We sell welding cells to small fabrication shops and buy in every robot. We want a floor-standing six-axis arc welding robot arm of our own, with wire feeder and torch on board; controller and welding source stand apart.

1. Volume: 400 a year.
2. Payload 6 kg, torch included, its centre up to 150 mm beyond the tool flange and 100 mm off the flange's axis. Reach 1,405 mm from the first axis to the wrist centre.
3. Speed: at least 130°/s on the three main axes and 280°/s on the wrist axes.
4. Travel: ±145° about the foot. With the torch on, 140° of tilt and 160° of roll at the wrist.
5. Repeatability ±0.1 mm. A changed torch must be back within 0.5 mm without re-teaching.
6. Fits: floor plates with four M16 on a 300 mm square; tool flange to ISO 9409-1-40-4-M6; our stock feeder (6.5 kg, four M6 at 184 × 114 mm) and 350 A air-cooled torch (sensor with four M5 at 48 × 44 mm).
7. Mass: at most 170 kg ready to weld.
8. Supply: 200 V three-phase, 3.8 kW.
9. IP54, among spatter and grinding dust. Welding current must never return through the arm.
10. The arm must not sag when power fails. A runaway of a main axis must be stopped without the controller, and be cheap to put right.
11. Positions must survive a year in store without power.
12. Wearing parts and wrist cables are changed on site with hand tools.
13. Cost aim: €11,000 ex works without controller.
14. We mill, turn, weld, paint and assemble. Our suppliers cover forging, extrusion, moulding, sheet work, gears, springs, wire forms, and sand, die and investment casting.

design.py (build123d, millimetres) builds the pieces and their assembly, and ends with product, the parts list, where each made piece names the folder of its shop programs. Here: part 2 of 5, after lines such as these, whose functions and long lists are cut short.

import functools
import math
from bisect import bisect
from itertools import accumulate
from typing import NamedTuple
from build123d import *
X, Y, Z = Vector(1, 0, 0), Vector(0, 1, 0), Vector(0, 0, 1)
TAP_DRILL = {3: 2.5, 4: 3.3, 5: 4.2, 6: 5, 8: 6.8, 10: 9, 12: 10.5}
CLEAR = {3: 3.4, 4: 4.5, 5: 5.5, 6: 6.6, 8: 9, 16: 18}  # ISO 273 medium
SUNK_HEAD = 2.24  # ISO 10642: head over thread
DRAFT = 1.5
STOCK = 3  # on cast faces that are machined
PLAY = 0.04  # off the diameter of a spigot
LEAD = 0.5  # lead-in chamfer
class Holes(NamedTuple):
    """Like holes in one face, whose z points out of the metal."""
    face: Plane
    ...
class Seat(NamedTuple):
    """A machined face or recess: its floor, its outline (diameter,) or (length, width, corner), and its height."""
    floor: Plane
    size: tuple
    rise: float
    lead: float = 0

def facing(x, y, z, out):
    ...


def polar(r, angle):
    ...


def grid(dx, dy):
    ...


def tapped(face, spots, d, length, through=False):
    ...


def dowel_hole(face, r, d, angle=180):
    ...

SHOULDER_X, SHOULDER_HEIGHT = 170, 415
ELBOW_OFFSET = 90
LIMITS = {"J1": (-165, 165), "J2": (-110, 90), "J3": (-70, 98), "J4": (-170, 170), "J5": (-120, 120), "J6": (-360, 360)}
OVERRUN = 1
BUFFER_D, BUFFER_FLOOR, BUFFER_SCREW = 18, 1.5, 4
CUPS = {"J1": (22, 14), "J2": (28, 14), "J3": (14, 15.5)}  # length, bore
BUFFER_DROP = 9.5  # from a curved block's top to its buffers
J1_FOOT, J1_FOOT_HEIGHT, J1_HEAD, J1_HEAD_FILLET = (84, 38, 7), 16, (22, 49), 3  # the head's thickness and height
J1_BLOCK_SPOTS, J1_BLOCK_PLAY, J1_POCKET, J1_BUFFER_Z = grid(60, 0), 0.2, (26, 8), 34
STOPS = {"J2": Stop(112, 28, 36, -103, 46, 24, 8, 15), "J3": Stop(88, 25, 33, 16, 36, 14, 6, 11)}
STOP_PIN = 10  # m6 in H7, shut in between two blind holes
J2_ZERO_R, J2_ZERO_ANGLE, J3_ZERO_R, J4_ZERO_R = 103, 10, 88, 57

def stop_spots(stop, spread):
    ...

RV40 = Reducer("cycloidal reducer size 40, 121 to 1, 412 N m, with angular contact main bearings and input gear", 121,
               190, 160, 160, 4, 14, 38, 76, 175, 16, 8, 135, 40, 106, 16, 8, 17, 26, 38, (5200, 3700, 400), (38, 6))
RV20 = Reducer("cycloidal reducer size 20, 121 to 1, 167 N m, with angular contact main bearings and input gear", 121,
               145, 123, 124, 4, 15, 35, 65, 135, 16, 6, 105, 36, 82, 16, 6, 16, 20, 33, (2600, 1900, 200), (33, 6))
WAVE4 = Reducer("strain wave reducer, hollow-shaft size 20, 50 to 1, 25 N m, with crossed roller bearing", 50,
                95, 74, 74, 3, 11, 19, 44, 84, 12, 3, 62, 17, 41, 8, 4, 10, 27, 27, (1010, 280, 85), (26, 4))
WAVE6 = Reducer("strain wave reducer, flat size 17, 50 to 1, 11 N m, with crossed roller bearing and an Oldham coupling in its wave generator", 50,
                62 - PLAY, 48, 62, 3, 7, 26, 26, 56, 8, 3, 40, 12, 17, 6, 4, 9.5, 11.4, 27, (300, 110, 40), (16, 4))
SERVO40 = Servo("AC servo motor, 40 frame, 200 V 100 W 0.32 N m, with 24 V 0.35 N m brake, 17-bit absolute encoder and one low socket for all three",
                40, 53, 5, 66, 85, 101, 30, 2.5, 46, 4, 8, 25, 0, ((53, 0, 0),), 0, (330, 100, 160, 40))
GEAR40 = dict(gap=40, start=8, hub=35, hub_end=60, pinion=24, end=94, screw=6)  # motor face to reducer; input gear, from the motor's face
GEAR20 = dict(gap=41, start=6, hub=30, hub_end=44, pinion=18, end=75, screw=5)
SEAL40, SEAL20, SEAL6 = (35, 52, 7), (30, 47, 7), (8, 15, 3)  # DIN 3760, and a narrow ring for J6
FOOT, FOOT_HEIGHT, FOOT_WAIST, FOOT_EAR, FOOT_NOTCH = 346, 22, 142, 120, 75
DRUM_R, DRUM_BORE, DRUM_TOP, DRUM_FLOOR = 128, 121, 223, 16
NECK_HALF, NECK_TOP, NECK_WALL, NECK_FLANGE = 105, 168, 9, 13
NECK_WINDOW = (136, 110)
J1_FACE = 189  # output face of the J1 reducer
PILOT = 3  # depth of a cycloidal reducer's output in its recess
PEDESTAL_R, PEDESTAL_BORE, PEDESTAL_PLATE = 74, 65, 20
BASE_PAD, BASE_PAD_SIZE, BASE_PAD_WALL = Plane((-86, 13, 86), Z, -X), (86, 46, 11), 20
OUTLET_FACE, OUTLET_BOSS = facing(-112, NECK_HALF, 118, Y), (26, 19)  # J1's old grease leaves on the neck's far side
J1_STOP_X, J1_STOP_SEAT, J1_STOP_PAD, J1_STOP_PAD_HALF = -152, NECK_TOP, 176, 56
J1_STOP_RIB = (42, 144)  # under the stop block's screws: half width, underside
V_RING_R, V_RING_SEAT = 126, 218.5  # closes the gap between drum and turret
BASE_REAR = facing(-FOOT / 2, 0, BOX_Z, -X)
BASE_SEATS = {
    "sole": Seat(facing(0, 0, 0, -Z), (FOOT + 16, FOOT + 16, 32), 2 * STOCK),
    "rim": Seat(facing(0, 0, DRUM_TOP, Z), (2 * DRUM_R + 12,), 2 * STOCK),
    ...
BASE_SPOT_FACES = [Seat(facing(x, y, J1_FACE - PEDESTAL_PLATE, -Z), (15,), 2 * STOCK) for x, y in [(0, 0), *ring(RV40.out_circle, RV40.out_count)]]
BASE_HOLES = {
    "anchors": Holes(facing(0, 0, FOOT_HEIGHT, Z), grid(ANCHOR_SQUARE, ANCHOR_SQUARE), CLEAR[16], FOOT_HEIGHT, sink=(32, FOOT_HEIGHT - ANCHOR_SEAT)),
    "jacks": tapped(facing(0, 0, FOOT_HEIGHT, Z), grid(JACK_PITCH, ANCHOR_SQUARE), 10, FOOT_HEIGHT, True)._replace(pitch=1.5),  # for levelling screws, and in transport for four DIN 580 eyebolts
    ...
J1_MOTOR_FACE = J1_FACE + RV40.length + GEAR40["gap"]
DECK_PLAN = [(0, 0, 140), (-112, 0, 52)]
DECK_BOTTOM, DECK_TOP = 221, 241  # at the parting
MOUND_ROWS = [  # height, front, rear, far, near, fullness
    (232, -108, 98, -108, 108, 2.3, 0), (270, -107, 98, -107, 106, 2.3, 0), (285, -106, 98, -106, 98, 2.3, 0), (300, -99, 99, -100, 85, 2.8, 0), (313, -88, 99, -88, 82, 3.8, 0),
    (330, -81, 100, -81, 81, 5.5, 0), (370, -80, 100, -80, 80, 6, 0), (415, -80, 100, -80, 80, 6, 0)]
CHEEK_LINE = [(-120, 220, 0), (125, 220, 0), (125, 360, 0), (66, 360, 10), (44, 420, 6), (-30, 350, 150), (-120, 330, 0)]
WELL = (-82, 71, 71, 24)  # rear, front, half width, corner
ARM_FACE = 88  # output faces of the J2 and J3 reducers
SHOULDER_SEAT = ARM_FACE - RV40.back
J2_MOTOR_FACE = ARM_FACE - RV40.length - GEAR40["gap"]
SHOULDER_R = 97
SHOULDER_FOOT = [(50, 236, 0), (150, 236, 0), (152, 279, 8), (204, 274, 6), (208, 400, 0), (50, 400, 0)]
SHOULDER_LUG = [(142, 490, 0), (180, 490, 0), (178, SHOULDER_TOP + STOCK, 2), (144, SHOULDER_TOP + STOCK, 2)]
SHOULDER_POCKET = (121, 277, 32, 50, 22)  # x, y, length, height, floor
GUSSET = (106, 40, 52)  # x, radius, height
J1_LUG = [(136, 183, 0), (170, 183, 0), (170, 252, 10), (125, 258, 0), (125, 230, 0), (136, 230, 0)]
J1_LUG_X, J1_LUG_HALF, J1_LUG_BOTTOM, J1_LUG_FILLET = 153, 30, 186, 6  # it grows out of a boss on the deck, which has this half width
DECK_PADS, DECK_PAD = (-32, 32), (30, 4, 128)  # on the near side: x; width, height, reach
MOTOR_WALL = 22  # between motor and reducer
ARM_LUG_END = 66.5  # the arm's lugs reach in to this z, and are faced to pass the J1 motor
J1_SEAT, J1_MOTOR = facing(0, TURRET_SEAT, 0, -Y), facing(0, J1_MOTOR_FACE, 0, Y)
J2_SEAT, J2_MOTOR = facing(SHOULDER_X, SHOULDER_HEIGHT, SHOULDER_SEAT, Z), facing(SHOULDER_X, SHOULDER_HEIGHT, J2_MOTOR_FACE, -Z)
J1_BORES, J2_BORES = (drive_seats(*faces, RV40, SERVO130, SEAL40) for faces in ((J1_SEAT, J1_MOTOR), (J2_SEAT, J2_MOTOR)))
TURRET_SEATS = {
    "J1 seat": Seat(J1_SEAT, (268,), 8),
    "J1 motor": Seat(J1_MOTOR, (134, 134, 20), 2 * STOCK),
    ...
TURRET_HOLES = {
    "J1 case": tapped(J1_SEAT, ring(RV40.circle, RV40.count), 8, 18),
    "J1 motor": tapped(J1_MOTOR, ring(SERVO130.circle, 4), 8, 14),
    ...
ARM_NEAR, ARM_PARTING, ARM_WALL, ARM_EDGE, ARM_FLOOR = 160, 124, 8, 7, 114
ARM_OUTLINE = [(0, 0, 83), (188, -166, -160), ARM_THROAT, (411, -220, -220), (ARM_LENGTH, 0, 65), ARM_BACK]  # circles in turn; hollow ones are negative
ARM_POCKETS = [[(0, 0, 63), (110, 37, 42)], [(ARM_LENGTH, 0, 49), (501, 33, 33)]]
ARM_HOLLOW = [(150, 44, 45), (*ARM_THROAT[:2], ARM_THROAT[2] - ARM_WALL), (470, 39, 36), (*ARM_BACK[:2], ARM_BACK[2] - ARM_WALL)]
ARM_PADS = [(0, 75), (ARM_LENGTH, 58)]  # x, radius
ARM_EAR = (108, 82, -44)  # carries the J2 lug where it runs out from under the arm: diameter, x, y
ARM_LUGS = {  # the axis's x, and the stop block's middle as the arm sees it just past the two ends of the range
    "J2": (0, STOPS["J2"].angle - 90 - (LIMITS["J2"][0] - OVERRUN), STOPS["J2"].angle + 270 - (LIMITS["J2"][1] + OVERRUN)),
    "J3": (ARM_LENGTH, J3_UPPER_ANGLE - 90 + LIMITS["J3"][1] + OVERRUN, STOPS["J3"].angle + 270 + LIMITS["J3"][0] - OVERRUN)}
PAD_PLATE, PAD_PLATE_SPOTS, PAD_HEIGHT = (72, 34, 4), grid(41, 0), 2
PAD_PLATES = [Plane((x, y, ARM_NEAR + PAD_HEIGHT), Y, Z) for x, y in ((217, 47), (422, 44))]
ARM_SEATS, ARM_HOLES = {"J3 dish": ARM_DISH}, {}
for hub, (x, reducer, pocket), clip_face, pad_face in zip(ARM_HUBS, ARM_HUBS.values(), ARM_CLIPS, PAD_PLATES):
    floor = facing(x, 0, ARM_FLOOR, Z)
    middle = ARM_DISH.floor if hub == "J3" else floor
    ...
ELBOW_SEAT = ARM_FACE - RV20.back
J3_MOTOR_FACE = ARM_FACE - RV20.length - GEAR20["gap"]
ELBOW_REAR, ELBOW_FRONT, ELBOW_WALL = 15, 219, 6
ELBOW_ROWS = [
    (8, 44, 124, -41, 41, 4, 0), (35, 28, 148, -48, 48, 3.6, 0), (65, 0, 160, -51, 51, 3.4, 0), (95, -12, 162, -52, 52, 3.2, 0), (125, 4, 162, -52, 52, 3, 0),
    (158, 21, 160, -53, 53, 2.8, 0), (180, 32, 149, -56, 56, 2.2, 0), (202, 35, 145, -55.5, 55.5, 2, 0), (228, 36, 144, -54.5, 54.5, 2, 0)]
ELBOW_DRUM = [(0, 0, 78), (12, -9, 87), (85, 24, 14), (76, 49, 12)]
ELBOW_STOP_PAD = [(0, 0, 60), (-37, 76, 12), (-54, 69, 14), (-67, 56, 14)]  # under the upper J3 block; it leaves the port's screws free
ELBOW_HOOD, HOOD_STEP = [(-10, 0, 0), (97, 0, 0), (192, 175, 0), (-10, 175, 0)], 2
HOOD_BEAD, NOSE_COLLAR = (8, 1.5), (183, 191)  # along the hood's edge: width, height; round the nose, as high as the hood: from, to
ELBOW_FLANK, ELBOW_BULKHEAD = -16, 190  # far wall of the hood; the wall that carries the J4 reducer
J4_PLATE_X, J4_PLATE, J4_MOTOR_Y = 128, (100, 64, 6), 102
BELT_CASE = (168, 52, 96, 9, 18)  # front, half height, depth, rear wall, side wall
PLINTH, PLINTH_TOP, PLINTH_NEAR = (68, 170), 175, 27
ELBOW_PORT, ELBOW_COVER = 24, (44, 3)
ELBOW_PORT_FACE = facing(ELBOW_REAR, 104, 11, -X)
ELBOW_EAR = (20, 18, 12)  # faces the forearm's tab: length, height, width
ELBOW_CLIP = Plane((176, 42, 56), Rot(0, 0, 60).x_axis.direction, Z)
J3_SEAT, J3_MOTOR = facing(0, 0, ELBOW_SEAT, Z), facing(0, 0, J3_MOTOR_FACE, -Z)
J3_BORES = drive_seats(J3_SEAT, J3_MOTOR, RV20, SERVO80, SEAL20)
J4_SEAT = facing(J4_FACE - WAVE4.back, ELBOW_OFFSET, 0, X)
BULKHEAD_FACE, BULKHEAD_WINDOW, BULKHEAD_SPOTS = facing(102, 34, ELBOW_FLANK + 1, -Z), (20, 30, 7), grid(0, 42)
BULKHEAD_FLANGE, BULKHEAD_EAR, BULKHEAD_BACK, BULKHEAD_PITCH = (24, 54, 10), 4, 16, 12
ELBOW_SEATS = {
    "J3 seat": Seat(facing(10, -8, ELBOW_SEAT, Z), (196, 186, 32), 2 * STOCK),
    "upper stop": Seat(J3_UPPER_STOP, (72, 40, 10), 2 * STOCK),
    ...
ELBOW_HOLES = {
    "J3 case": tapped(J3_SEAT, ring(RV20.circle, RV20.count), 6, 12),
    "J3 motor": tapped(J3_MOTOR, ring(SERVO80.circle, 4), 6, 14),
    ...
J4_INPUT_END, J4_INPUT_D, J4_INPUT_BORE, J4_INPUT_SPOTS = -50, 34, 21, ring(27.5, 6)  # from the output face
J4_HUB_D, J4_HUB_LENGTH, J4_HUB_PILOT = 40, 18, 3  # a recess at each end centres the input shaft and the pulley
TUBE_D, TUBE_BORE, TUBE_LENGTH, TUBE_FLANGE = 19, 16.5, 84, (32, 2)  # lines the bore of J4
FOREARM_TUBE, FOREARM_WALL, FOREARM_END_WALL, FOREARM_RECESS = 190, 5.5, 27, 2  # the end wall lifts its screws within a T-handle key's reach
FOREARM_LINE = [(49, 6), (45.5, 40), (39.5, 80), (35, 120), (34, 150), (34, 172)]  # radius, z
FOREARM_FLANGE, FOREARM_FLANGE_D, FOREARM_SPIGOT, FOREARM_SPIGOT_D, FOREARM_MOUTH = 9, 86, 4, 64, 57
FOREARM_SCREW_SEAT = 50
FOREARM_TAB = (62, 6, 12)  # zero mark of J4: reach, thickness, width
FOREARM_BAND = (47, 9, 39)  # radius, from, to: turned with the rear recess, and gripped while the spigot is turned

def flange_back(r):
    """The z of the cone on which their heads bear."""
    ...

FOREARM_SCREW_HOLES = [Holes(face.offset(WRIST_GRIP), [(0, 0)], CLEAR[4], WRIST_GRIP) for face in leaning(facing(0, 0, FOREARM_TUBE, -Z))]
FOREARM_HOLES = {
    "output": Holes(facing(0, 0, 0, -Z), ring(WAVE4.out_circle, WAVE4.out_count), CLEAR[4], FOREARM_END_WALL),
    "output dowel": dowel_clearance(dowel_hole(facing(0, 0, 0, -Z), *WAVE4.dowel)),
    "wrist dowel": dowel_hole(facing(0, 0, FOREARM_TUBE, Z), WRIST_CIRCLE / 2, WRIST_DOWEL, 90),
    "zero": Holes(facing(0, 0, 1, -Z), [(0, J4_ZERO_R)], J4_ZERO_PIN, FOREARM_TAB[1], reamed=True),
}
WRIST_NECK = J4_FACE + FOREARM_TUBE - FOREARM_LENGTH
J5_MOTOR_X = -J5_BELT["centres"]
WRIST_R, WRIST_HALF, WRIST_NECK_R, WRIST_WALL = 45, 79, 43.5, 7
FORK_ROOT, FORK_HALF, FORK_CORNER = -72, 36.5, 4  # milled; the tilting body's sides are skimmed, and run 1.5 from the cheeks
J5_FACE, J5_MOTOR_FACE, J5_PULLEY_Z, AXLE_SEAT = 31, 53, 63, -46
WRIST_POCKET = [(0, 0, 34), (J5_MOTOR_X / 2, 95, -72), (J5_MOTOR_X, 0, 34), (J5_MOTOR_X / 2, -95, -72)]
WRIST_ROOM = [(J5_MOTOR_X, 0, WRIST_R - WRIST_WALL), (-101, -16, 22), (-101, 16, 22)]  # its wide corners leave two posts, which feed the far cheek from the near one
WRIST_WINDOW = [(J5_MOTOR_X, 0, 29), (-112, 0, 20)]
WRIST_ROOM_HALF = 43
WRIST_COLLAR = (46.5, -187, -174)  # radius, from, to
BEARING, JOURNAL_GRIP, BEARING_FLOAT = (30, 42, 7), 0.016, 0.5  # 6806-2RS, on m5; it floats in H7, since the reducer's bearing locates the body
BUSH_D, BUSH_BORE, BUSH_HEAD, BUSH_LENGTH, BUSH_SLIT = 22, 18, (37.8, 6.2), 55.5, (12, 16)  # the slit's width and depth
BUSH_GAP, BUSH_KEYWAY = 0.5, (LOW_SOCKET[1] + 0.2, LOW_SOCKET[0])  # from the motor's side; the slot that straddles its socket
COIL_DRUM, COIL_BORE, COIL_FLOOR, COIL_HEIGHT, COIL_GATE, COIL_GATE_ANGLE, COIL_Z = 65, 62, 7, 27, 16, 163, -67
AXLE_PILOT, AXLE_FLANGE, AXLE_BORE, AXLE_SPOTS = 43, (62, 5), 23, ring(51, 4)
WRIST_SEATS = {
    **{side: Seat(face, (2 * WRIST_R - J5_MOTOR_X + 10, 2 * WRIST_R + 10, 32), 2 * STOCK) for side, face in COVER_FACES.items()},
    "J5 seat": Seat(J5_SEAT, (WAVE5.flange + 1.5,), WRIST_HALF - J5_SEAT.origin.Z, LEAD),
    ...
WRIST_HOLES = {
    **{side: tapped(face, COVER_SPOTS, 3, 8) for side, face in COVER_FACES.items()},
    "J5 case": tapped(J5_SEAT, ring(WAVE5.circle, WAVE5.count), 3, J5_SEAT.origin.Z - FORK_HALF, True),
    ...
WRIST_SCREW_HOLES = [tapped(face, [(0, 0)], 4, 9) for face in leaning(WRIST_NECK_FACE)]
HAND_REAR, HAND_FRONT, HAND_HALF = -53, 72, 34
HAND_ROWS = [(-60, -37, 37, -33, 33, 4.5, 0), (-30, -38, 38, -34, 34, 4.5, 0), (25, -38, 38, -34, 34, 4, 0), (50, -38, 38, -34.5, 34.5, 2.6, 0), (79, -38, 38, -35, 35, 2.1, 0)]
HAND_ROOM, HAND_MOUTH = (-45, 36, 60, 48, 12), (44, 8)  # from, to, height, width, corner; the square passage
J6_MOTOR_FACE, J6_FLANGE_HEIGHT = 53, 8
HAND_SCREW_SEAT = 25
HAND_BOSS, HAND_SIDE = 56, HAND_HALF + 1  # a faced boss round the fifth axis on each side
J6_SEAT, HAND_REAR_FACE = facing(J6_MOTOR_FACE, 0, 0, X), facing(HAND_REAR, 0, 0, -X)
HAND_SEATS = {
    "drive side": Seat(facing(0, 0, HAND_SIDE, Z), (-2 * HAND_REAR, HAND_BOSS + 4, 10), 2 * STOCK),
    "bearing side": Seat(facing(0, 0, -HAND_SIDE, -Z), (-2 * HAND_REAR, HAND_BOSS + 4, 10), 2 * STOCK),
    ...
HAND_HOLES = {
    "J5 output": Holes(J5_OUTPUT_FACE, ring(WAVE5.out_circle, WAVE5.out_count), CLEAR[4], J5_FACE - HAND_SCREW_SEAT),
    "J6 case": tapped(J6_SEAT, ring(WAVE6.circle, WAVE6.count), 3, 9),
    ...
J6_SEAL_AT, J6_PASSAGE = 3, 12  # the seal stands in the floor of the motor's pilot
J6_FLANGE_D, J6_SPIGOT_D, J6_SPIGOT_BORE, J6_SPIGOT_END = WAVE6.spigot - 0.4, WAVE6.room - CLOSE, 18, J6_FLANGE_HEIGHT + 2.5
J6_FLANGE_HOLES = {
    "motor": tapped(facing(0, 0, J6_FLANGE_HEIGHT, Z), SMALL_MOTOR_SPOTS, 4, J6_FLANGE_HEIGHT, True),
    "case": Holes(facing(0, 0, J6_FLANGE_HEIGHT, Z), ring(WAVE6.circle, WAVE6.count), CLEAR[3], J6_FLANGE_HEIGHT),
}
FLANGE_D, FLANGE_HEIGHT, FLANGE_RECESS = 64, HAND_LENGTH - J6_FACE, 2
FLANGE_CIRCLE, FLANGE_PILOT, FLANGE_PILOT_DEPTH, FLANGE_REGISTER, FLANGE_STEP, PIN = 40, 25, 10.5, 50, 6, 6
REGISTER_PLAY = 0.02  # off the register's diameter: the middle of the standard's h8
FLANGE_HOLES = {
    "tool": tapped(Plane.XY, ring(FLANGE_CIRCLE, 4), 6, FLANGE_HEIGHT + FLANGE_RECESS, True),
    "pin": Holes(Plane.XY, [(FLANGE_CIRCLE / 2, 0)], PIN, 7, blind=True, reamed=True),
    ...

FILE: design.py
# ---------------------------------------------------------------- Wire feeder; x as on the elbow, y = 0 under its foot
FEEDER_PLATE, FEEDER_PLATE_AT = (224, 224, 6), (116, -45)  # the middle's x and z
BAR, BAR_PITCH, BAR_ENDS, FEEDER_PITCH = (224, 30, 15), 184, 208, 114  # insulating bars
FEEDER_Y = PLINTH_TOP + FEEDER_PLATE[2] + BAR[2]
FEEDER_LENGTH, FEEDER_NEAR, FEEDER_FAR, FEEDER_FOOT, FEEDER_WAIST, FEEDER_TOP = 248, 14, -134, 14, 137, 207
FEEDER_FACE, WIRE_Y, WIRE_Z = 44, 90, 36
ROLL_D, ROLL_SPOTS = 30, [(x, WIRE_Y + y) for x in (45, 119) for y in (-15, 15)]
DRIVE_OUTLINE = [(8, 20, 2), (152, 20, 2), (152, 60, 6), (170, 76, 4), (170, 106, 4), (140, 106, 3), (128, 124, 4), (36, 124, 4), (24, 106, 3), (8, 106, 3)]
DRIVE_GUARD = [(26, 48, 8), (138, 48, 8), (160, 80, 8), (160, 102, 4), (134, 102, 3), (126, 122, 4), (38, 122, 4), (30, 102, 3), (12, 102, 4), (12, 72, 8)]
TENSIONER_X = (16, 161)
GUARD_THICKNESS, VALVE, VALVE_AT = 9, (26, 22), (188, 42)
FEEDER_SCREWS = [  # heads on the guard, the hood, the case, the foot and the gas valve
    *((x, y, FEEDER_FACE + GUARD_THICKNESS) for x, y in ((45, 113), (119, 113), (82, 96), (82, 61))), (72, 144, FEEDER_NEAR + 2), (92, 144, FEEDER_NEAR + 2), (234, 130, FEEDER_NEAR),
    (42, FEEDER_FOOT / 2, FEEDER_FACE), (122, FEEDER_FOOT / 2, FEEDER_FACE), (*VALVE_AT, FEEDER_NEAR + 4 + VALVE[1])]
FEEDER_STUDS = [(x, y, FEEDER_NEAR + 4) for x, y in ((62, 37), (188, 64))]  # brass: for the welding current, and for the valve's hose
FITTING_THREAD = (10, 8)
FEEDER_PORTS = [facing(-4, 70, WIRE_Z - 6, -X), facing(0, 106, 0, -X), facing(FEEDER_LENGTH - 4, 36, 0, X), facing(FEEDER_LENGTH - 4, 36, -120, X)]  # wire, gas, water out and back
EURO_SOCKET, EURO_PLUG, EURO_END, EURO_THREAD = 170, 208, 352, (33, 2, 10)  # M33 x 2, as on a Euro connector
CURRENT_SOCKET = facing(0, 60, -100, -X)  # for the welder's cable
HOSE_D = 24
SENSOR_LEAD_D = 4
LEAD_BESIDE = (HOSE_D + SENSOR_LEAD_D) / 2
FEEDER_CREEP = 20  # holes in the plate that keep it clear of the feeder's live screws
FEEDER_PLATE_HOLES = tapped(facing(0, 0, FEEDER_PLATE[2], Z), grid(BAR_PITCH, BAR_ENDS), 6, FEEDER_PLATE[2], True)
BAR_HOLES = {
    "plate": Holes(facing(0, 0, BAR[2], Z), grid(BAR_ENDS, 0), CLEAR[6], BAR[2], sink=(13, 3)),
    "feeder": Holes(facing(0, 0, 0, -Z), grid(FEEDER_PITCH, 0), CLEAR[6], BAR[2], sink=(13, 9)),
}
FEEDER_HOLES = tapped(facing(FEEDER_PLATE_AT[0], 0, FEEDER_PLATE_AT[1], -Y), grid(BAR_PITCH, FEEDER_PITCH), 6, 12)


# ---------------------------------------------------------------- Features
def cross_section(x, y0, y1, z0, z1, n, mid, slope):
    """The outline across X at x: y0 to y1 wide at height mid, z0 to z1 high. n: 2 an ellipse, 3 full, 6 nearly square; (above, below) if they differ. Both halves lean in from mid by slope, the draft."""
    y, half, edges = (y0 + y1) / 2, (y1 - y0) / 2, []
    for high, power in zip((z1 - mid, z0 - mid), n if isinstance(n, tuple) else (n, n)):
        lean = min(slope * abs(high), 0.6 * half)
        turns = [k * math.pi / 400 for k in range(401)]
        rise = [abs(math.sin(t)) ** (2 / power) if 0 < k < 400 else 0 for k, t in enumerate(turns)]
        fine = [Vector(x, y + (half - lean * r) * math.copysign(abs(math.cos(t)) ** (2 / power), math.cos(t)), mid + high * r) for t, r in zip(turns, rise)]
        run = [0, *accumulate((b - a).length for a, b in zip(fine, fine[1:]))]
        spots = [(bisect(run, s := run[-1] * k / 12) - 1, s) for k in range(1, 12)]
        points = [fine[0], *(fine[i] + (fine[i + 1] - fine[i]) * ((s - run[i]) / (run[i + 1] - run[i])) for i, s in spots), fine[-1]]
        ways = [Vector(0, -lean, way * high).normalized() * (run[-1] / 12) for way in (1, -1)]
        edges.append(Edge.make_spline(points, ways, parameters=list(range(13)), scale=False))
    return Wire(edges)


def even(rows):
    """Rows at even steps, on curves that pass through the given ones and never overshoot them: a loft through uneven sections bulges."""
    flat = [(*r[:5], *(r[5] if isinstance(r[5], tuple) else (r[5], r[5])), r[6]) for r in rows]
    steps = [math.hypot(b[0] - a[0], max(abs(v - u) for u, v in zip(a[1:5], b[1:5]))) for a, b in zip(flat, flat[1:])]
    rates = [[(v - u) / h for u, v in zip(a, b)] for a, b, h in zip(flat, flat[1:], steps)]
    slopes = [rates[0], *([2 * p * q / (p + q) if p * q > 0 else 0 for p, q in zip(a, b)] for a, b in zip(rates, rates[1:])), rates[-1]]
    out, count = [], min(max(round(sum(steps) / 15), 20), 40)
    for i in range(count):
        s, k = i * sum(steps) / (count - 1), 0
        while k < len(steps) - 1 and s > steps[k]:
            s, k = s - steps[k], k + 1
        t, h = s / steps[k], steps[k]
        r = [(1 + 2 * t) * (1 - t) ** 2 * a + t * (1 - t) ** 2 * h * p + t * t * (3 - 2 * t) * b + t * t * (t - 1) * h * q for a, b, p, q in zip(flat[k], flat[k + 1], slopes[k], slopes[k + 1])]
        out.append((*r[:5], (r[5], r[6]), r[7]))
    return out


def sculpted(rows, wall=0.0, at=Plane.XY):
    """A smooth solid along X through rows (x, y0, y1, z0, z1, n, mid); with wall, the room inside it."""
    def near(table, k):
        return table[max(k - 1, 0)], table[min(k + 1, len(table) - 1)]

    def slope(table, k, i):
        a, b = near(table, k)
        return (b[i] - a[i]) / (b[0] - a[0])

    rows = even([(r[0], *(r[i] + wall * math.hypot(1, slope(rows, k, i)) * (1 if i % 2 else -1) for i in range(1, 5)), *r[5:]) for k, r in enumerate(rows)])
    steep = [min(math.hypot(1, max(abs(slope(rows, k, 1)), abs(slope(rows, k, 2)))), 4) for k in range(len(rows))]
    return Solid.make_loft([at * cross_section(*r, lean(s)) for r, s in zip(rows, steep)])


def lean(height):
    return height * math.tan(math.radians(DRAFT))


def wrapped(circles, grow=0):
    """The outline that runs anticlockwise round circles (x, y, r) on their tangents; a negative r is passed on the other side."""
    circles = [(Vector(x, y), r + grow) for x, y, r in circles]
    pairs = list(zip(circles, circles[1:] + circles[:1]))
    ways = [math.degrees(math.atan2((b - a).Y, (b - a).X) + math.asin((ra - rb) / (b - a).length)) for (a, ra), (b, rb) in pairs]
    with BuildSketch() as outline:
        with BuildLine():
            for k, ((a, ra), (b, rb)) in enumerate(pairs):
                turn = (ways[k] - ways[k - 1]) % 360 - 360 * (ra < 0)
                ThreePointArc(*(a + Vector(polar(ra, ways[k] - 90 - turn * f)) for f in (1, 0.5, 0)))
                Line(a + Vector(polar(ra, ways[k] - 90)), b + Vector(polar(rb, ways[k] - 90)))
        make_face()
    return outline.sketch


def cornered(corners, plane=Plane.XY):
    """A polygon through (x, y, corner radius)."""
    with BuildSketch(plane) as outline:
        Polygon(*[c[:2] for c in corners], align=None)
        for x, y, r in corners:
            if r:
                fillet(outline.vertices().sort_by_distance((x, y, 0))[0], r)
    return outline.sketch


def figure(size, plane=Plane.XY):
    """A circle (diameter,), or a rectangle (length, width, corner)."""
    with BuildSketch(plane) as outline:
        if len(size) == 1:
            Circle(size[0] / 2)
        elif 2 * size[2] >= size[1]:
            SlotOverall(*size[:2])
        else:
            RectangleRounded(*size)
    return outline.sketch


def sector(r, width, start, end, trim=0):
    """A piece of a ring between two angles; its ends are parallel to the radii there, and trim inside them."""
    def arc(radius):
        back = math.degrees(math.asin(trim / radius))
        return [polar(radius, angle) for angle in (start + back, (start + end) / 2, end - back)]

    outer, inner = arc(r + width / 2), arc(r - width / 2)[::-1]
    with BuildSketch() as outline:
        with BuildLine():
            for along, onward in ((outer, inner), (inner, outer)):
                ThreePointArc(*along)
                Line(along[-1], onward[0])
        make_face()
        fillet(outline.vertices(), 1.5)
    return outline.sketch


def half_section(points):
    """A turned profile through (radius, z) or (radius, z, corner radius)."""
    return cornered([(*p, 0)[:3] for p in points], Plane.XZ)


def drafted(outline, parting, bottom, top, edges=(0, 0)):
    """The outline drawn from the parting down to bottom and up to top, with draft and rounded edges."""
    with BuildPart() as slab:
        for end, edge in zip((bottom, top), edges):
            if end != parting:
                with BuildPart(mode=Mode.PRIVATE) as half:
                    extrude(outline, abs(end - parting), dir=Z, taper=DRAFT)
                    if edge:
                        fillet(half.faces().sort_by(Axis.Z)[-1].edges(), edge)
                add((half.part if end > parting else half.part.mirror(Plane.XY)).moved(Pos(0, 0, parting)))
    return slab.part


def boss(d, x, y, foot, top):
    """A round cast boss, d across at its top."""
    return drafted(figure((d + 2 * lean(abs(top - foot)),), Plane((x, y, 0))), foot, min(foot, top), max(foot, top), (1.5, 1.5))


def places(holes, above=0):
    return [holes.face.location * Pos(x, y, above) for x, y in holes.spots]


def drill(*groups):
    """Cuts holes in the part that is being built. Threads stand at their major diameter; blind holes end in the drill's point."""
    for holes in groups:
        r = holes.d / 2
        core = TAP_DRILL[holes.d] / 2 if 0 < holes.thread < holes.depth else r
        past = 0 if holes.blind else 1
        mouth = [(r, 0.5)]
        if len(holes.sink) == 2:
            mouth = [(holes.sink[0] / 2, 0.5), (holes.sink[0] / 2, -holes.sink[1]), (r, -holes.sink[1])]
        elif holes.sink:
            mouth = [(holes.sink[0] / 2 + 0.5, 0.5), (r, r - holes.sink[0] / 2)]
        step = [(r, -holes.thread), (core, -holes.thread)] if core < r else []
        point = core * math.tan(math.radians(20)) * holes.blind
        tool = Solid.revolve(half_section([(0, 0.5), *mouth, *step, (core, -holes.depth - past), (0, -holes.depth - past - point)]).face(), 360, Axis.Z)
        add([tool.moved(place) for place in places(holes)], mode=Mode.SUBTRACT)


def machine(*seats):
    """Cuts faces and recesses in the part that is being built."""
    for floor, size, rise, lead in seats:
        if lead:
            r = size[0] / 2
            profile = half_section([(0, 0), (r, 0), (r, rise - lead), (r + lead, rise), (0, rise)])
            add(Solid.revolve(profile.face(), 360, Axis.Z).moved(floor.location), mode=Mode.SUBTRACT)
        else:
            extrude(figure(size, floor), rise, dir=floor.z_dir, mode=Mode.SUBTRACT)


def block(x0, x1, y0, y1, z0, z1, edge=0):
    with BuildPart() as box:
        with Locations(((x0 + x1) / 2, (y0 + y1) / 2, (z0 + z1) / 2)):
            Box(x1 - x0, y1 - y0, z1 - z0)
        if edge:
            fillet(box.edges(), edge)
    return box.part


def spun(points, place=Location()):
    """A solid of revolution about the z of place."""
    return Solid.revolve(half_section(points).face(), 360, Axis.Z).moved(place)


def rod(d, start, end, place=Location()):
    return spun([(0, start), (d / 2, start), (d / 2, end), (0, end)], place)


def socket(key, top, depth):
    """Cuts a hexagon socket in the part that is being built."""
    with BuildSketch(Plane.XY.offset(top)) as hexagon:
        RegularPolygon(key / 2, 6, major_radius=False)
    extrude(hexagon.sketch, -depth, mode=Mode.SUBTRACT)


# ---------------------------------------------------------------- Castings: each has a skin, the room that its core leaves, and its machined faces
# The foundry stress-relieves the iron and ages the aluminium to T6 before they are machined
@functools.cache
def base_skin():
    ear, top = FOOT / 2 + lean(FOOT_HEIGHT / 2), DRUM_TOP + STOCK
    side = [(ear, ear, 12), (FOOT_EAR, ear, 20), (FOOT_NOTCH, FOOT_WAIST, 20), (-FOOT_NOTCH, FOOT_WAIST, 20), (-FOOT_EAR, ear, 20)]
    front = [(y, -x, r) for x, y, r in side]
    foot = [(-ear, ear, 12), (-ear, -ear, 12), *[(-x, -y, r) for x, y, r in side[1:]], *[(ear, -ear, 12)], *[(x, -y, r) for x, y, r in front[1:]][::-1], *side]
    neck = [(NECK_HALF + 24, FOOT_HEIGHT - 2, 0), (NECK_HALF + 24, FOOT_HEIGHT, 0), (NECK_HALF + lean(NECK_TOP - FOOT_HEIGHT), FOOT_HEIGHT, 16), (NECK_HALF, NECK_TOP, 20)]
    drum = DRUM_R + (top - FOOT_HEIGHT) * math.tan(math.radians(1.1))
    rear = -FOOT / 2 - 5.3
    with BuildPart() as base:
        extrude(cornered([*neck, *[(-y, z, r) for y, z, r in neck[::-1]]], Plane.YZ.offset(rear)), -rear - 40)
        add(block(rear, -FOOT / 2 + 10, -NECK_HALF - 24, NECK_HALF + 24, -STOCK, FOOT_HEIGHT - 1))
        add(drafted(figure((80, 2 * J1_STOP_PAD_HALF, 6), Plane((J1_STOP_X - 2, 0, 0))), NECK_TOP - 1, NECK_TOP - 1, J1_STOP_PAD + STOCK))
        split(bisect_by=Plane((rear, 0, -STOCK), z_dir=(1, 0, -0.018)))
        add(drafted(cornered(foot), -STOCK, -STOCK, FOOT_HEIGHT, (0, 3)))
        revolve(half_section([(0, DRUM_FLOOR), (drum + 7, DRUM_FLOOR), (drum + 7, FOOT_HEIGHT), (drum, FOOT_HEIGHT, 6), (DRUM_R, top), (0, top)]), Axis.Z)
    return base.part


def pedestal_room():
    under = J1_FACE - PEDESTAL_PLATE - STOCK
    return spun([(0, -STOCK), (PEDESTAL_BORE + lean(under), -STOCK), (PEDESTAL_BORE, under, 4), (0, under)])


@functools.cache
def base_room():
    top, wall = J1_FACE + PILOT + STOCK, -FOOT / 2 + NECK_FLANGE
    with BuildPart() as room:
        add(block(wall, -60, NECK_WALL - NECK_HALF, NECK_HALF - NECK_WALL, FOOT_HEIGHT, NECK_TOP - NECK_WALL, 8))
        add(block(wall - 10, -PEDESTAL_R, -J1_STOP_RIB[0], J1_STOP_RIB[0], J1_STOP_RIB[1], NECK_TOP, 4), mode=Mode.SUBTRACT)
        add(rod(2 * PEDESTAL_R + 20, 0, top), mode=Mode.SUBTRACT)
        revolve(half_section([(0, top), (PEDESTAL_R, top), (PEDESTAL_R + lean(top - DRUM_FLOOR), DRUM_FLOOR, 8), (DRUM_BORE + 2, DRUM_FLOOR, 8), (DRUM_BORE, DRUM_TOP + STOCK), (0, DRUM_TOP + STOCK)]), Axis.Z)
        extrude(figure((*NECK_WINDOW, 15), BASE_REAR), NECK_FLANGE + 1, both=True)
        extrude(figure(BASE_PAD_SIZE, BASE_PAD.offset(STOCK)), -BASE_PAD_WALL - 2 * STOCK, mode=Mode.SUBTRACT)
        add(rod(OUTLET_BOSS[0], -OUTLET_BOSS[1], 0, OUTLET_FACE.location), mode=Mode.SUBTRACT)
    return room.part


def make_base():
    with BuildPart() as base:
        add(base_skin())
        add([base_room(), pedestal_room()], mode=Mode.SUBTRACT)
        machine(*BASE_SEATS.values(), *BASE_SPOT_FACES)
        revolve(half_section([(V_RING_R, V_RING_SEAT), (DRUM_R + 2, V_RING_SEAT), (DRUM_R + 2, DRUM_TOP), (V_RING_R, DRUM_TOP)]), Axis.Z, mode=Mode.SUBTRACT)
        drill(*BASE_HOLES.values())
    return base.part


def j1_lug():
    """Each flank meets its buffer squarely, and runs out in a fillet under the boss."""
    along, across = polar(1, 180 - LIMITS["J1"][1] - OVERRUN)
    flank, roof, side = J1_POCKET[1] - J1_HEAD[0] / 2 - CUPS["J1"][0], DECK_BOTTOM - LEAD, 2 * J1_LUG_HALF
    section = Plane((0, 0, 0), (-across, 0, along), (-along, 0, -across))
    with BuildPart() as lug:
        add(drafted(cornered(J1_LUG), 0, -J1_LUG_HALF, J1_LUG_HALF, (3, 3)))
        extrude(cornered([(flank, 0, 0), (flank + side, 0, 0), (flank + side, roof + lean(side), 0), (flank, roof, J1_LUG_FILLET)], section), 200, both=True, mode=Mode.SUBTRACT)
        split(bisect_by=Plane.XY)
        mirror(about=Plane.XY)
    return lug.part


def lug_way():
    """The cheek is set back where the arm's lug swings past it."""
    top, floor = DECK_PLAN[0][2], ARM_LUG_END - 2.5
    return drafted(figure((2 * (STOPS["J2"].r + lean(top - floor)) + STOPS["J2"].width + 5,), Plane((SHOULDER_X, SHOULDER_HEIGHT, 0))), top, floor, top)


@functools.cache
def turret_skin():
    near, far, edge = SHOULDER_SEAT + STOCK, J2_MOTOR_FACE - STOCK, DECK_PLAN[0][2] + 5
    roof = [(0, DECK_BOTTOM, 0), (edge, DECK_BOTTOM + lean(edge), 0), (edge, DECK_TOP - lean(edge), 0), (0, DECK_TOP, 0), (-edge, DECK_TOP - lean(edge), 0), (-edge, DECK_BOTTOM + lean(edge), 0)]
    with BuildPart() as deck:
        extrude(wrapped(DECK_PLAN).moved(facing(0, DECK_BOTTOM - 5, 0, Y).location), 40)
        extrude(cornered(roof, Plane.ZY), 200, both=True, mode=Mode.INTERSECT)
    with BuildPart() as mound:
        add(sculpted(MOUND_ROWS, at=Plane((0, 0, 0), Y, Z)))
        add(drafted(cornered(CHEEK_LINE), 0, -120, 120), mode=Mode.INTERSECT)
        add(lug_way(), mode=Mode.SUBTRACT)
    with BuildSketch() as shoulder:
        with Locations((SHOULDER_X, SHOULDER_HEIGHT)):
            Circle(SHOULDER_R)
        add(cornered(SHOULDER_LUG))
        add(cornered([*SHOULDER_FOOT[:-1], (SHOULDER_X - 80, 400, 0), (SHOULDER_FOOT[0][0], 300, 0)]))
        fillet([v for v in shoulder.vertices() if v.X > 130 and abs(math.hypot(v.X - SHOULDER_X, v.Y - SHOULDER_HEIGHT) - SHOULDER_R) < 0.01 and abs(v.Y - SHOULDER_HEIGHT) > 1], 4)
    with BuildPart() as turret:
        add(deck.part)
        add(mound.part)
        add(drafted(shoulder.sketch, 0, far, near, (2, 2)))
        add(j1_lug())
        add([drafted(figure((DECK_PAD[0], 3 * DECK_PAD[1], DECK_PAD[1]), Plane((x, DECK_TOP - DECK_PAD[1] / 2, 0))), 0, 0, DECK_PAD[2], (0, 0)) for x in DECK_PADS])
        add(spun([(0, 0), (GUSSET[1], 0), (6, GUSSET[2], 5), (0, GUSSET[2])], facing(GUSSET[0] - 12, DECK_TOP - 6, SHOULDER_SEAT - 2, Y).location))
    return turret.part


def shoulder_pocket(below=0):
    x, y, length, height, floor = SHOULDER_POCKET
    mouth = J2_MOTOR_FACE - STOCK - 1
    return drafted(figure((length, height, 10), Plane((x, y, 0))), mouth, mouth - below, floor, (0, 6))


def gear_room(reducer, gear, place):
    """The cored room round a reducer's input, from the seat's stock down to the motor wall."""
    r, deep = reducer.spigot / 2 - STOCK, reducer.length - reducer.back + gear["gap"] - MOTOR_WALL
    return spun([(0, 4 * STOCK), (r, 4 * STOCK), (r - lean(deep), -deep, 10), (0, -deep)], place)


@functools.cache
def turret_well():
    rear, front, half, corner = WELL
    floor = facing((rear + front) / 2, J1_MOTOR_FACE + STOCK, 0, Y)
    with BuildPart() as well:
        extrude(figure((front - rear, 2 * half, corner), floor), 140)
        fillet(well.faces().sort_by(Axis.Y)[0].edges(), 3)
    return well.part


def make_turret():
    with BuildPart() as turret:
        add(turret_skin())
        add([turret_well(), shoulder_pocket(), gear_room(RV40, GEAR40, J1_SEAT.location), gear_room(RV40, GEAR40, J2_SEAT.location)], mode=Mode.SUBTRACT)
        machine(*TURRET_SEATS.values(), *J1_BORES.values(), *J2_BORES.values())
        drill(*TURRET_HOLES.values())
    return turret.part

@functools.cache
def arm_skin():
    with BuildPart() as arm:
        add(drafted(wrapped(ARM_OUTLINE), ARM_PARTING, ARM_FACE, ARM_NEAR, (ARM_EDGE - 2, ARM_EDGE)))
        add([boss(2 * r, x, 0, ARM_FACE + 1, ARM_FACE - PILOT - STOCK) for x, r in ARM_PADS])
        for (hub, (x, start, end)), stop in zip(ARM_LUGS.items(), STOPS.values()):
            rises = {z: lean(z - (ARM_LUG_END + ARM_FACE) / 2) for z in (ARM_LUG_END - STOCK, ARM_FACE + 3)}
            loft([sector(stop.r, stop.width + 2 * more, start + stop.span / 2, end - stop.span / 2, CUPS[hub][0] - more).moved(Pos(x, 0, z)).face() for z, more in rises.items()], ruled=True)
        add(boss(*ARM_EAR, ARM_PARTING - 1, ARM_FACE + 1))
        for face in PAD_PLATES:
            pad = figure((PAD_PLATE[0] + 2, PAD_PLATE[1] + 2, PAD_PLATE[1]), face.offset(-face.origin.Z))
            add(drafted(pad, ARM_NEAR - 1, ARM_NEAR - 1, face.origin.Z + STOCK))
    return arm.part


@functools.cache
def arm_room():
    with BuildPart() as room:
        add(drafted(wrapped(ARM_HOLLOW), ARM_PARTING, ARM_FACE + ARM_WALL, ARM_NEAR - ARM_WALL, (4, 4)))
        add([drafted(wrapped(pocket, lean(ARM_NEAR - ARM_FLOOR)), ARM_NEAR, ARM_FLOOR + STOCK, ARM_NEAR, (3, 0)) for pocket in ARM_POCKETS])
    return room.part


def make_lower_arm():
    with BuildPart() as arm:
        add(arm_skin())
        add(arm_room(), mode=Mode.SUBTRACT)
        machine(*ARM_SEATS.values())
        drill(*ARM_HOLES.values())
    return arm.part


def plan_prism(corners):
    """A prism along Y through corners (x, z, radius): it gives the faces across a link their draft."""
    with BuildPart() as prism:
        extrude(cornered(corners, Plane.XZ), 200, both=True)
    return prism.part


@functools.cache
def elbow_skin():
    front, half, depth, _, _ = BELT_CASE
    rear, nose, step = ELBOW_REAR - STOCK, ELBOW_FRONT + STOCK, J4_PLATE_X - STOCK
    plan = [(rear - lean(70), 0, 0), (rear - lean(70 + ELBOW_FLANK), ELBOW_FLANK, 0), (step - lean(90), ELBOW_FLANK, 3), (step, -106, 0), (nose, -106, 0), (nose + lean(106), 0, 0), (nose + lean(36), 70, 0), (rear, 70, 0)]
    (x0, y0, _), (x1, y1, _) = ELBOW_HOOD[1:3]
    with BuildPart() as hood:
        add(sculpted(ELBOW_ROWS, -HOOD_STEP))
        add(drafted(cornered(ELBOW_HOOD), 0, -70, 70), mode=Mode.INTERSECT)
    with BuildPart() as bead:
        add(sculpted(ELBOW_ROWS, -HOOD_STEP - HOOD_BEAD[1]))
        add(drafted(cornered([(x0 - HOOD_BEAD[0] + 1, y0, 0), (x0 + 1, y0, 0), (x1 + 1, y1, 0), (x1 - HOOD_BEAD[0] + 1, y1, 0)]), 0, -70, 70), mode=Mode.INTERSECT)
    with BuildPart() as collar:
        add(sculpted(ELBOW_ROWS, -HOOD_STEP))
        add(drafted(cornered([(NOSE_COLLAR[0], y0, 0), (NOSE_COLLAR[1], y0, 0), (NOSE_COLLAR[1], y1, 0), (NOSE_COLLAR[0], y1, 0)]), 0, -70, 70), mode=Mode.INTERSECT)
    with BuildPart() as elbow:
        add([sculpted(ELBOW_ROWS), hood.part, bead.part, collar.part])
        add(drafted(figure((front - 100, 2 * half + 4, 14), Plane(((front + 100) / 2, J4_MOTOR_Y, 0))), 0, -depth, 0, (8, 0)))
        add(drafted(figure((PLINTH[1] - PLINTH[0], 40, 4), Plane((sum(PLINTH) / 2, PLINTH_TOP + STOCK - 19, 0))), 0, ELBOW_FLANK - 2, PLINTH_NEAR + STOCK))
        add(drafted(figure((*ELBOW_EAR[:2], 3), Plane((nose + 4 - ELBOW_EAR[0] / 2, ELBOW_OFFSET - J4_ZERO_R + 3, 0))), 0, -ELBOW_EAR[2] / 2, ELBOW_EAR[2] / 2))
        add(plan_prism(plan), mode=Mode.INTERSECT)
        add(drafted(wrapped(ELBOW_DRUM), 0, J3_MOTOR_FACE - STOCK, ELBOW_SEAT + STOCK))
        add(drafted(wrapped(ELBOW_STOP_PAD), 0, -10, ELBOW_SEAT + STOCK))
        add(boss(22, *tuple(ELBOW_SEATS["clip"].floor.origin)[:2], 10, ELBOW_CLIP.origin.Z + STOCK))
        pad = BULKHEAD_FACE.origin
        add(drafted(figure(tuple(size + 2 for size in BULKHEAD_FLANGE), Plane((pad.X, pad.Y, 0))), pad.Z, pad.Z - STOCK, pad.Z))
    return elbow.part


@functools.cache
def elbow_room():
    front, half, depth, rear_wall, side_wall = BELT_CASE
    wall, chamber = ELBOW_FLANK + ELBOW_WALL + 1, J4_PLATE_X + rear_wall
    plan = [(ELBOW_REAR + 11, 70, 0), (ELBOW_REAR + 11, wall, 4), (chamber, wall, 6), (chamber, -100, 0), (ELBOW_BULKHEAD - 10, -100, 0), (ELBOW_BULKHEAD - 10, 70, 0)]
    with BuildPart() as room:
        add(sculpted(ELBOW_ROWS, ELBOW_WALL))
        add(plan_prism(plan), mode=Mode.INTERSECT)
        add(rod(RV20.flange + 4, -100, 100), mode=Mode.SUBTRACT)
        add(block(40, 104, -40, 66, ELBOW_SEAT - 22, 100, 6), mode=Mode.SUBTRACT)
        add(block(PLINTH[0] - 10, PLINTH[1] + 20, PLINTH_TOP - 21, 200, -30, 40), mode=Mode.SUBTRACT)
        add(block(chamber - 0.5, front - ELBOW_WALL - 2, J4_MOTOR_Y - half + side_wall, J4_MOTOR_Y + half - side_wall, ELBOW_WALL - depth, -20, 5))
        add(rod(WAVE4.spigot - 2 * STOCK, -30, 30, J4_SEAT.location))
        add(rod(WAVE4.flange + 2 - 2 * STOCK, STOCK, 30, J4_SEAT.location))
        add(rod(ELBOW_PORT, -14, 8, ELBOW_PORT_FACE.location))
    return room.part


def make_elbow():
    with BuildPart() as elbow:
        add(elbow_skin())
        add([elbow_room(), gear_room(RV20, GEAR20, J3_SEAT.location)], mode=Mode.SUBTRACT)
        machine(*ELBOW_SEATS.values(), *J3_BORES.values())
        drill(*ELBOW_HOLES.values())
    return elbow.part


@functools.cache
def forearm_skin():
    (rear_r, _), (neck_r, neck) = FOREARM_LINE[0], FOREARM_LINE[-1]
    start, end, flange_r = -FOREARM_RECESS - STOCK, FOREARM_TUBE + FOREARM_SPIGOT + STOCK, FOREARM_FLANGE_D / 2 + 2
    back = FOREARM_TUBE - FOREARM_FLANGE - STOCK
    (reach, thick, wide), (band, band_start, band_end) = FOREARM_TAB, FOREARM_BAND
    with BuildPart() as forearm:
        with BuildSketch(Plane.XZ):
            with BuildLine():
                Spline(*FOREARM_LINE, tangents=[(-0.05, 1), (0, 1)])
                FilletPolyline((neck_r, neck), (neck_r, back), (flange_r, back + 1), radius=3)
                Polyline((flange_r, back + 1), (flange_r, FOREARM_TUBE + STOCK), (0, end + 4), (0, start - 3), (rear_r, start), FOREARM_LINE[0])
            make_face()
        revolve(axis=Axis.Z)
        add(spun([(0, band_start), (band + 1, band_start), (band + STOCK, band_start + 3), (band + STOCK, band_end - 7), (band - 2, band_end + 1), (0, band_end + 1)]))
        tab = drafted(figure((thick, 30, 2)), 0, -wide / 2, wide / 2)
        add(tab.moved(Plane((0, 15 - reach, thick / 2 + 1), Z, X).location))
    return forearm.part


@functools.cache
def forearm_room():
    line = [(r - FOREARM_WALL, z) for r, z in FOREARM_LINE[2:]]
    start = (FOREARM_LINE[1][0] - FOREARM_WALL + 0.5, FOREARM_END_WALL + 8)
    end = FOREARM_TUBE + 15
    with BuildPart() as room:
        with BuildSketch(Plane.XZ):
            with BuildLine():
                Spline(start, *line, tangents=[(-0.13, 1), (0, 1)])
                Polyline(line[-1], (FOREARM_MOUTH / 2, end), (0, end), (0, -15), (TUBE_D / 2 - 1.5, -15), (TUBE_D / 2 - 1.5, FOREARM_END_WALL + 2), (start[0] - 6, FOREARM_END_WALL + 2))
                RadiusArc((start[0] - 6, FOREARM_END_WALL + 2), start, -6)
            make_face()
        revolve(axis=Axis.Z)
    return room.part


def make_forearm():
    back, tip, r = FOREARM_TUBE - FOREARM_FLANGE, FOREARM_TUBE + FOREARM_SPIGOT, (FOREARM_SPIGOT_D - PLAY) / 2
    rim, pilot, tube, collar = FOREARM_FLANGE_D / 2, WAVE4.out / 2, TUBE_D / 2 + 0.1, TUBE_FLANGE[0] / 2 + 0.2
    neck, (band, band_start, band_end) = FOREARM_LINE[-1][0] + 0.2, FOREARM_BAND
    with BuildPart() as forearm:
        add(forearm_skin())
        add(forearm_room(), mode=Mode.SUBTRACT)
        revolve(half_section([(0, -20), (70, -20), (70, -FOREARM_RECESS), (pilot + LEAD, -FOREARM_RECESS), (pilot, LEAD - FOREARM_RECESS), (pilot, 0), (collar, 0), (collar, TUBE_FLANGE[1]),
                              (tube, TUBE_FLANGE[1]), (tube, FOREARM_END_WALL + 4), (0, FOREARM_END_WALL + 4)]), Axis.Z, mode=Mode.SUBTRACT)
        revolve(half_section([(0, tip), (r - LEAD, tip), (r, tip - LEAD), (r, FOREARM_TUBE), (rim, FOREARM_TUBE), (rim, flange_back(rim)), (neck, flange_back(neck)), (neck, back - 8),
                              (60, back - 8), (60, tip + 20), (0, tip + 20)]), Axis.Z, mode=Mode.SUBTRACT)
        revolve(half_section([(band, band_start), (60, band_start), (60, band_end), (band, band_end)]), Axis.Z, mode=Mode.SUBTRACT)
        add(rod(FOREARM_SCREW_SEAT, FOREARM_END_WALL, FOREARM_END_WALL + 4), mode=Mode.SUBTRACT)
        drill(*FOREARM_HOLES.values(), *FOREARM_SCREW_HOLES)
    return forearm.part


def wrist_pocket(side):
    top, floor = side * (WRIST_HALF + STOCK), side * (J5_MOTOR_FACE + STOCK if side > 0 else STOCK - AXLE_SEAT)
    return drafted(wrapped(WRIST_POCKET, 1), top, min(top, floor), max(top, floor), (3, 3))


@functools.cache
def wrist_skin():
    end, (collar, start, stop) = WRIST_NECK - STOCK, WRIST_COLLAR
    with BuildPart() as wrist:
        add(drafted(wrapped([(J5_MOTOR_X, 0, WRIST_R), (0, 0, WRIST_R)]), 0, -WRIST_HALF - STOCK, WRIST_HALF + STOCK, (7, 7)))
        add(spun([(0, end - 3), (WRIST_NECK_R, end), (WRIST_NECK_R, start - 3), (collar, start, 3), (collar, stop, 6), (WRIST_NECK_R, J5_MOTOR_X - 14), (0, J5_MOTOR_X - 14)], facing(0, 0, 0, X).location))
        add([wrist_pocket(1), wrist_pocket(-1)], mode=Mode.SUBTRACT)
    return wrist.part


@functools.cache
def wrist_room():
    with BuildPart() as room:
        add(drafted(wrapped(WRIST_ROOM), 0, -WRIST_ROOM_HALF, WRIST_ROOM_HALF, (5, 5)))
        extrude(wrapped(WRIST_WINDOW), AXLE_SEAT - STOCK)
        add(rod(FOREARM_SPIGOT_D - 2 * STOCK, WRIST_NECK - 10, J5_MOTOR_X, facing(0, 0, 0, X).location))
    return room.part


def fork_gap(stock=0):
    root, half = FORK_ROOT + stock, FORK_HALF - stock
    return plan_prism([(root, half, FORK_CORNER), (root, -half, FORK_CORNER), (100, -half, 0), (100, half, 0)])


def make_wrist_housing():
    with BuildPart() as wrist:
        add(wrist_skin())
        add([wrist_room(), fork_gap()], mode=Mode.SUBTRACT)
        machine(*WRIST_SEATS.values())
        drill(*WRIST_HOLES.values(), *WRIST_SCREW_HOLES)
    return wrist.part


@functools.cache
def hand_skin():
    rear, front = HAND_REAR - STOCK, HAND_FRONT + STOCK
    with BuildPart() as hand:
        add(sculpted(HAND_ROWS))
        add(plan_prism([(rear - lean(50), 0, 0), (rear, -50, 0), (front, -50, 0), (front + lean(50), 0, 0), (front, 50, 0), (rear, 50, 0)]), mode=Mode.INTERSECT)
        add([boss(HAND_BOSS, 0, 0, side * (HAND_SCREW_SEAT + 2), side * (HAND_SIDE + STOCK)) for side in (1, -1)])
    return hand.part


@functools.cache
def hand_room():
    start, end, height, width, corner = HAND_ROOM
    with BuildPart() as room:
        extrude(figure((height, width, corner), facing(start, 0, 0, X)), end - start)
        fillet(room.faces().filter_by(Axis.X).edges(), 1.9)
        extrude(figure((HAND_MOUTH[0], *HAND_MOUTH), facing(0, 0, 0, X)), HAND_FRONT + 10, both=True)
        add(rod(WAVE6.spigot - 2 * STOCK, STOCK, 30, J6_SEAT.location))
    return room.part


def make_tilting_body():
    with BuildPart() as hand:
        add(hand_skin())
        add(hand_room(), mode=Mode.SUBTRACT)
        machine(*HAND_SEATS.values())
        drill(*HAND_HOLES.values())
    return hand.part


# ---------------------------------------------------------------- Turned and milled pieces
def stop_outline(axis):
    stop = STOPS[axis]
    return sector(stop.r, stop.width, -90 - stop.span / 2, -90 + stop.span / 2).moved(Pos(0, stop.r))


def stop_holes(axis):
    stop = STOPS[axis]
    along, inward = polar(1, stop.span / 2)
    ends = [Plane((x, y, stop.height - BUFFER_DROP), Z, (side * along, inward, 0)) for side, (x, y) in zip((1, -1), stop_spots(stop, stop.span))]
    return {"screws": Holes(Plane.XY.offset(stop.height), stop_spots(stop, stop.spread), CLEAR[stop.screw], stop.height, sink=(stop.counterbore, stop.screw + 1)),
            "pin": dowel_hole(facing(0, 0, 0, -Z), 0, STOP_PIN), **{name: tapped(end, [(0, 0)], BUFFER_SCREW, 8) for name, end in zip(("front", "back"), ends)}}


def make_stop_block(axis):
    with BuildPart() as stop:
        extrude(stop_outline(axis), STOPS[axis].height, dir=Z)
        drill(*stop_holes(axis).values())
    return stop.part


J1_POCKETS = [Seat(facing(side * (J1_HEAD[0] / 2 - J1_POCKET[1]), 0, J1_BUFFER_Z, X * side), J1_POCKET[:1], J1_POCKET[1]) for side in (1, -1)]
J1_BLOCK_HOLES = {
    "screws": Holes(Plane.XY.offset(J1_FOOT_HEIGHT), J1_BLOCK_SPOTS, CLEAR[8], J1_FOOT_HEIGHT, sink=(15, 9)),
    "buffers": Holes(J1_POCKETS[0].floor, [(0, 0)], CLEAR[BUFFER_SCREW], J1_HEAD[0] - 2 * J1_POCKET[1]),
}


def make_j1_stop():
    half, height, end = J1_HEAD[0] / 2, J1_HEAD[1], J1_FOOT[0]
    with BuildPart() as stop:
        extrude(figure(J1_FOOT), height)
        for side in (1, -1):
            step = [(side * half, J1_FOOT_HEIGHT, J1_HEAD_FILLET), (side * end, J1_FOOT_HEIGHT, 0), (side * end, height + 1, 0), (side * half, height + 1, 0)]
            extrude(cornered(step, Plane.XZ), J1_FOOT[1], both=True, mode=Mode.SUBTRACT)
        machine(*J1_POCKETS)
        drill(*J1_BLOCK_HOLES.values())
    return stop.part


def make_j2_stop():
    return make_stop_block("J2")


def make_j3_stop():
    return make_stop_block("J3")


def make_buffer(axis):
    """Its floor is screwed to the block."""
    (length, bore), r, hole = CUPS[axis], BUFFER_D / 2, CLEAR[BUFFER_SCREW] / 2
    with BuildPart() as cup:
        revolve(half_section([(hole, 0), (r, 0), (r, length), (bore / 2, length), (bore / 2, BUFFER_FLOOR), (hole, BUFFER_FLOOR)]), Axis.Z)
    return cup.part


def make_j1_buffer():
    return make_buffer("J1")


def make_j2_buffer():
    return make_buffer("J2")


def make_j3_buffer():
    return make_buffer("J3")


J4_HUB_WEB = J4_HUB_LENGTH - J4_HUB_PILOT
J4_HUB_HOLES = Holes(Plane.XY.offset(J4_HUB_WEB), J4_INPUT_SPOTS, CLEAR[3], J4_HUB_WEB)


def make_pulley_hub():
    r, bore, seat = J4_HUB_D / 2, J4_INPUT_BORE / 2, J4_INPUT_D / 2
    with BuildPart() as hub:
        revolve(half_section([(bore, 0), (seat, 0), (seat, LEAD - J4_HUB_PILOT), (seat + LEAD, -J4_HUB_PILOT), (r, -J4_HUB_PILOT),
                              (r, J4_HUB_LENGTH - LEAD), (r - LEAD, J4_HUB_LENGTH), (seat + LEAD, J4_HUB_LENGTH), (seat, J4_HUB_LENGTH - LEAD), (seat, J4_HUB_WEB), (bore, J4_HUB_WEB)]), Axis.Z)
        drill(J4_HUB_HOLES)
    return hub.part


def make_cable_tube():
    r, bore, (collar, thick) = TUBE_D / 2, TUBE_BORE / 2, TUBE_FLANGE
    with BuildPart() as tube:
        revolve(half_section([(bore, thick), (collar / 2, thick), (collar / 2, 0), (r, 0), (r, LEAD - TUBE_LENGTH), (r - LEAD, -TUBE_LENGTH), (bore, -TUBE_LENGTH)]), Axis.Z)
    return tube.part


AXLE_HOLES = Holes(Plane.XY.offset(-AXLE_FLANGE[1]).rotated((180, 0, 0)), AXLE_SPOTS, CLEAR[4], AXLE_FLANGE[1])
AXLE_SHOULDER = -AXLE_SEAT - HAND_HALF
AXLE_PROFILE = [  # radius, z
    (AXLE_FLANGE[0] / 2, -AXLE_FLANGE[1]), (AXLE_FLANGE[0] / 2, 0), ((AXLE_PILOT - PLAY) / 2, 0), ((AXLE_PILOT - PLAY) / 2, AXLE_SHOULDER - 3.5), ((AXLE_PILOT - PLAY) / 2 - LEAD, AXLE_SHOULDER - 3),
    (BEARING[0] / 2 + 1.5, AXLE_SHOULDER - 3), (BEARING[0] / 2 + 1.5, AXLE_SHOULDER), ((BEARING[0] + JOURNAL_GRIP) / 2, AXLE_SHOULDER),
    ((BEARING[0] + JOURNAL_GRIP) / 2, AXLE_SHOULDER + BEARING[2] - LEAD), (BEARING[0] / 2 - LEAD, AXLE_SHOULDER + BEARING[2])]


def make_stub_axle():
    bore, (_, back), (_, tip) = AXLE_BORE / 2, AXLE_PROFILE[0], AXLE_PROFILE[-1]
    with BuildPart() as axle:
        revolve(half_section([(bore + 1, back), *AXLE_PROFILE, (bore, tip), (bore, back + 1)]), Axis.Z)
        drill(AXLE_HOLES)
    return axle.part


BUSH_PROFILE = [  # radius, z from the head's face
    (BUSH_D / 2 - LEAD, BUSH_LENGTH), (BUSH_D / 2, BUSH_LENGTH - LEAD), (BUSH_D / 2, BUSH_HEAD[1]), (BUSH_HEAD[0] / 2, BUSH_HEAD[1]), (BUSH_HEAD[0] / 2, 0)]
BUSH_SEATS = {
    "keyway": Seat(facing(0, 0, BUSH_KEYWAY[1], -Z), (BUSH_HEAD[0] + 20, BUSH_KEYWAY[0], 5), BUSH_KEYWAY[1]),
    "slit": Seat(Plane((0, BUSH_D / 2, BUSH_LENGTH - BUSH_SLIT[1]), Y, Z), (2 * BUSH_SLIT[0], BUSH_SLIT[0], BUSH_SLIT[0]), BUSH_SLIT[1]),
}


def make_axle_bush():
    """Its head is shut in between the J6 motor and the bearing, and the motor's socket turns it."""
    with BuildPart() as bush:
        revolve(half_section([(BUSH_BORE / 2, BUSH_LENGTH), *BUSH_PROFILE, (BUSH_BORE / 2, 0)]), Axis.Z)
        machine(*BUSH_SEATS.values())
    return bush.part


COIL_DRUM_HOLES = Holes(Plane.XY.offset(COIL_FLOOR), AXLE_SPOTS, CLEAR[4], COIL_FLOOR, sink=(SUNK_HEAD * 4,))
COIL_GATE_SEAT = Seat(Plane(Rot(0, 0, -COIL_GATE_ANGLE) * Pos(COIL_DRUM / 2, 0, COIL_FLOOR)), (2 * COIL_GATE, COIL_GATE, COIL_GATE), COIL_HEIGHT - COIL_FLOOR)


def make_cable_drum():
    """It is held by the stub axle's screws, whose heads lie flush in its floor."""
    r, wall, bore = COIL_DRUM / 2, COIL_BORE / 2, AXLE_BORE / 2
    with BuildPart() as drum:
        revolve(half_section([(bore, 0), (r, 0), (r, COIL_HEIGHT), (wall, COIL_HEIGHT), (wall, COIL_FLOOR), (bore, COIL_FLOOR)]), Axis.Z)
        machine(COIL_GATE_SEAT)
        drill(COIL_DRUM_HOLES)
    return drum.part


J6_FLANGE_BORE = [  # radius, z: the motor's pilot, the seal's seat, the passage
    (SERVO40.pilot / 2 + LEAD, 0), (SERVO40.pilot / 2, LEAD), (SERVO40.pilot / 2, J6_SEAL_AT), (SEAL6[1] / 2 + LEAD, J6_SEAL_AT), (SEAL6[1] / 2, J6_SEAL_AT + LEAD),
    (SEAL6[1] / 2, J6_SEAL_AT + SEAL6[2]), (J6_PASSAGE / 2, J6_SEAL_AT + SEAL6[2])]


def make_j6_motor_flange():
    r, spigot, bore, back, end = J6_FLANGE_D / 2, J6_SPIGOT_D / 2, J6_SPIGOT_BORE / 2, J6_FLANGE_HEIGHT, J6_SPIGOT_END
    with BuildPart() as flange:
        revolve(half_section([(r - LEAD, 0), (r, LEAD), (r, back), (spigot, back), (spigot, end - LEAD), (spigot - LEAD, end), (bore, end), (bore, back), (J6_PASSAGE / 2, back), *J6_FLANGE_BORE[::-1]]), Axis.Z)
        drill(*J6_FLANGE_HOLES.values())
    return flange.part


def make_tool_flange():
    r, register, pilot, seat = FLANGE_D / 2, (FLANGE_REGISTER - REGISTER_PLAY) / 2, FLANGE_PILOT / 2, WAVE6.out / 2
    back = -FLANGE_HEIGHT - FLANGE_RECESS
    with BuildPart() as flange:
        revolve(half_section([(0, -FLANGE_HEIGHT), (seat, -FLANGE_HEIGHT), (seat, back + LEAD), (seat + LEAD, back), (r - LEAD, back), (r, back + LEAD), (r, -FLANGE_STEP - LEAD), (r - LEAD, -FLANGE_STEP),
                              (register, -FLANGE_STEP), (register, -LEAD), (register - LEAD, 0), (pilot + LEAD, 0), (pilot, -LEAD), (pilot, -FLANGE_PILOT_DEPTH), (0, -FLANGE_PILOT_DEPTH)]), Axis.Z)
        drill(*FLANGE_HOLES.values())
    return flange.part
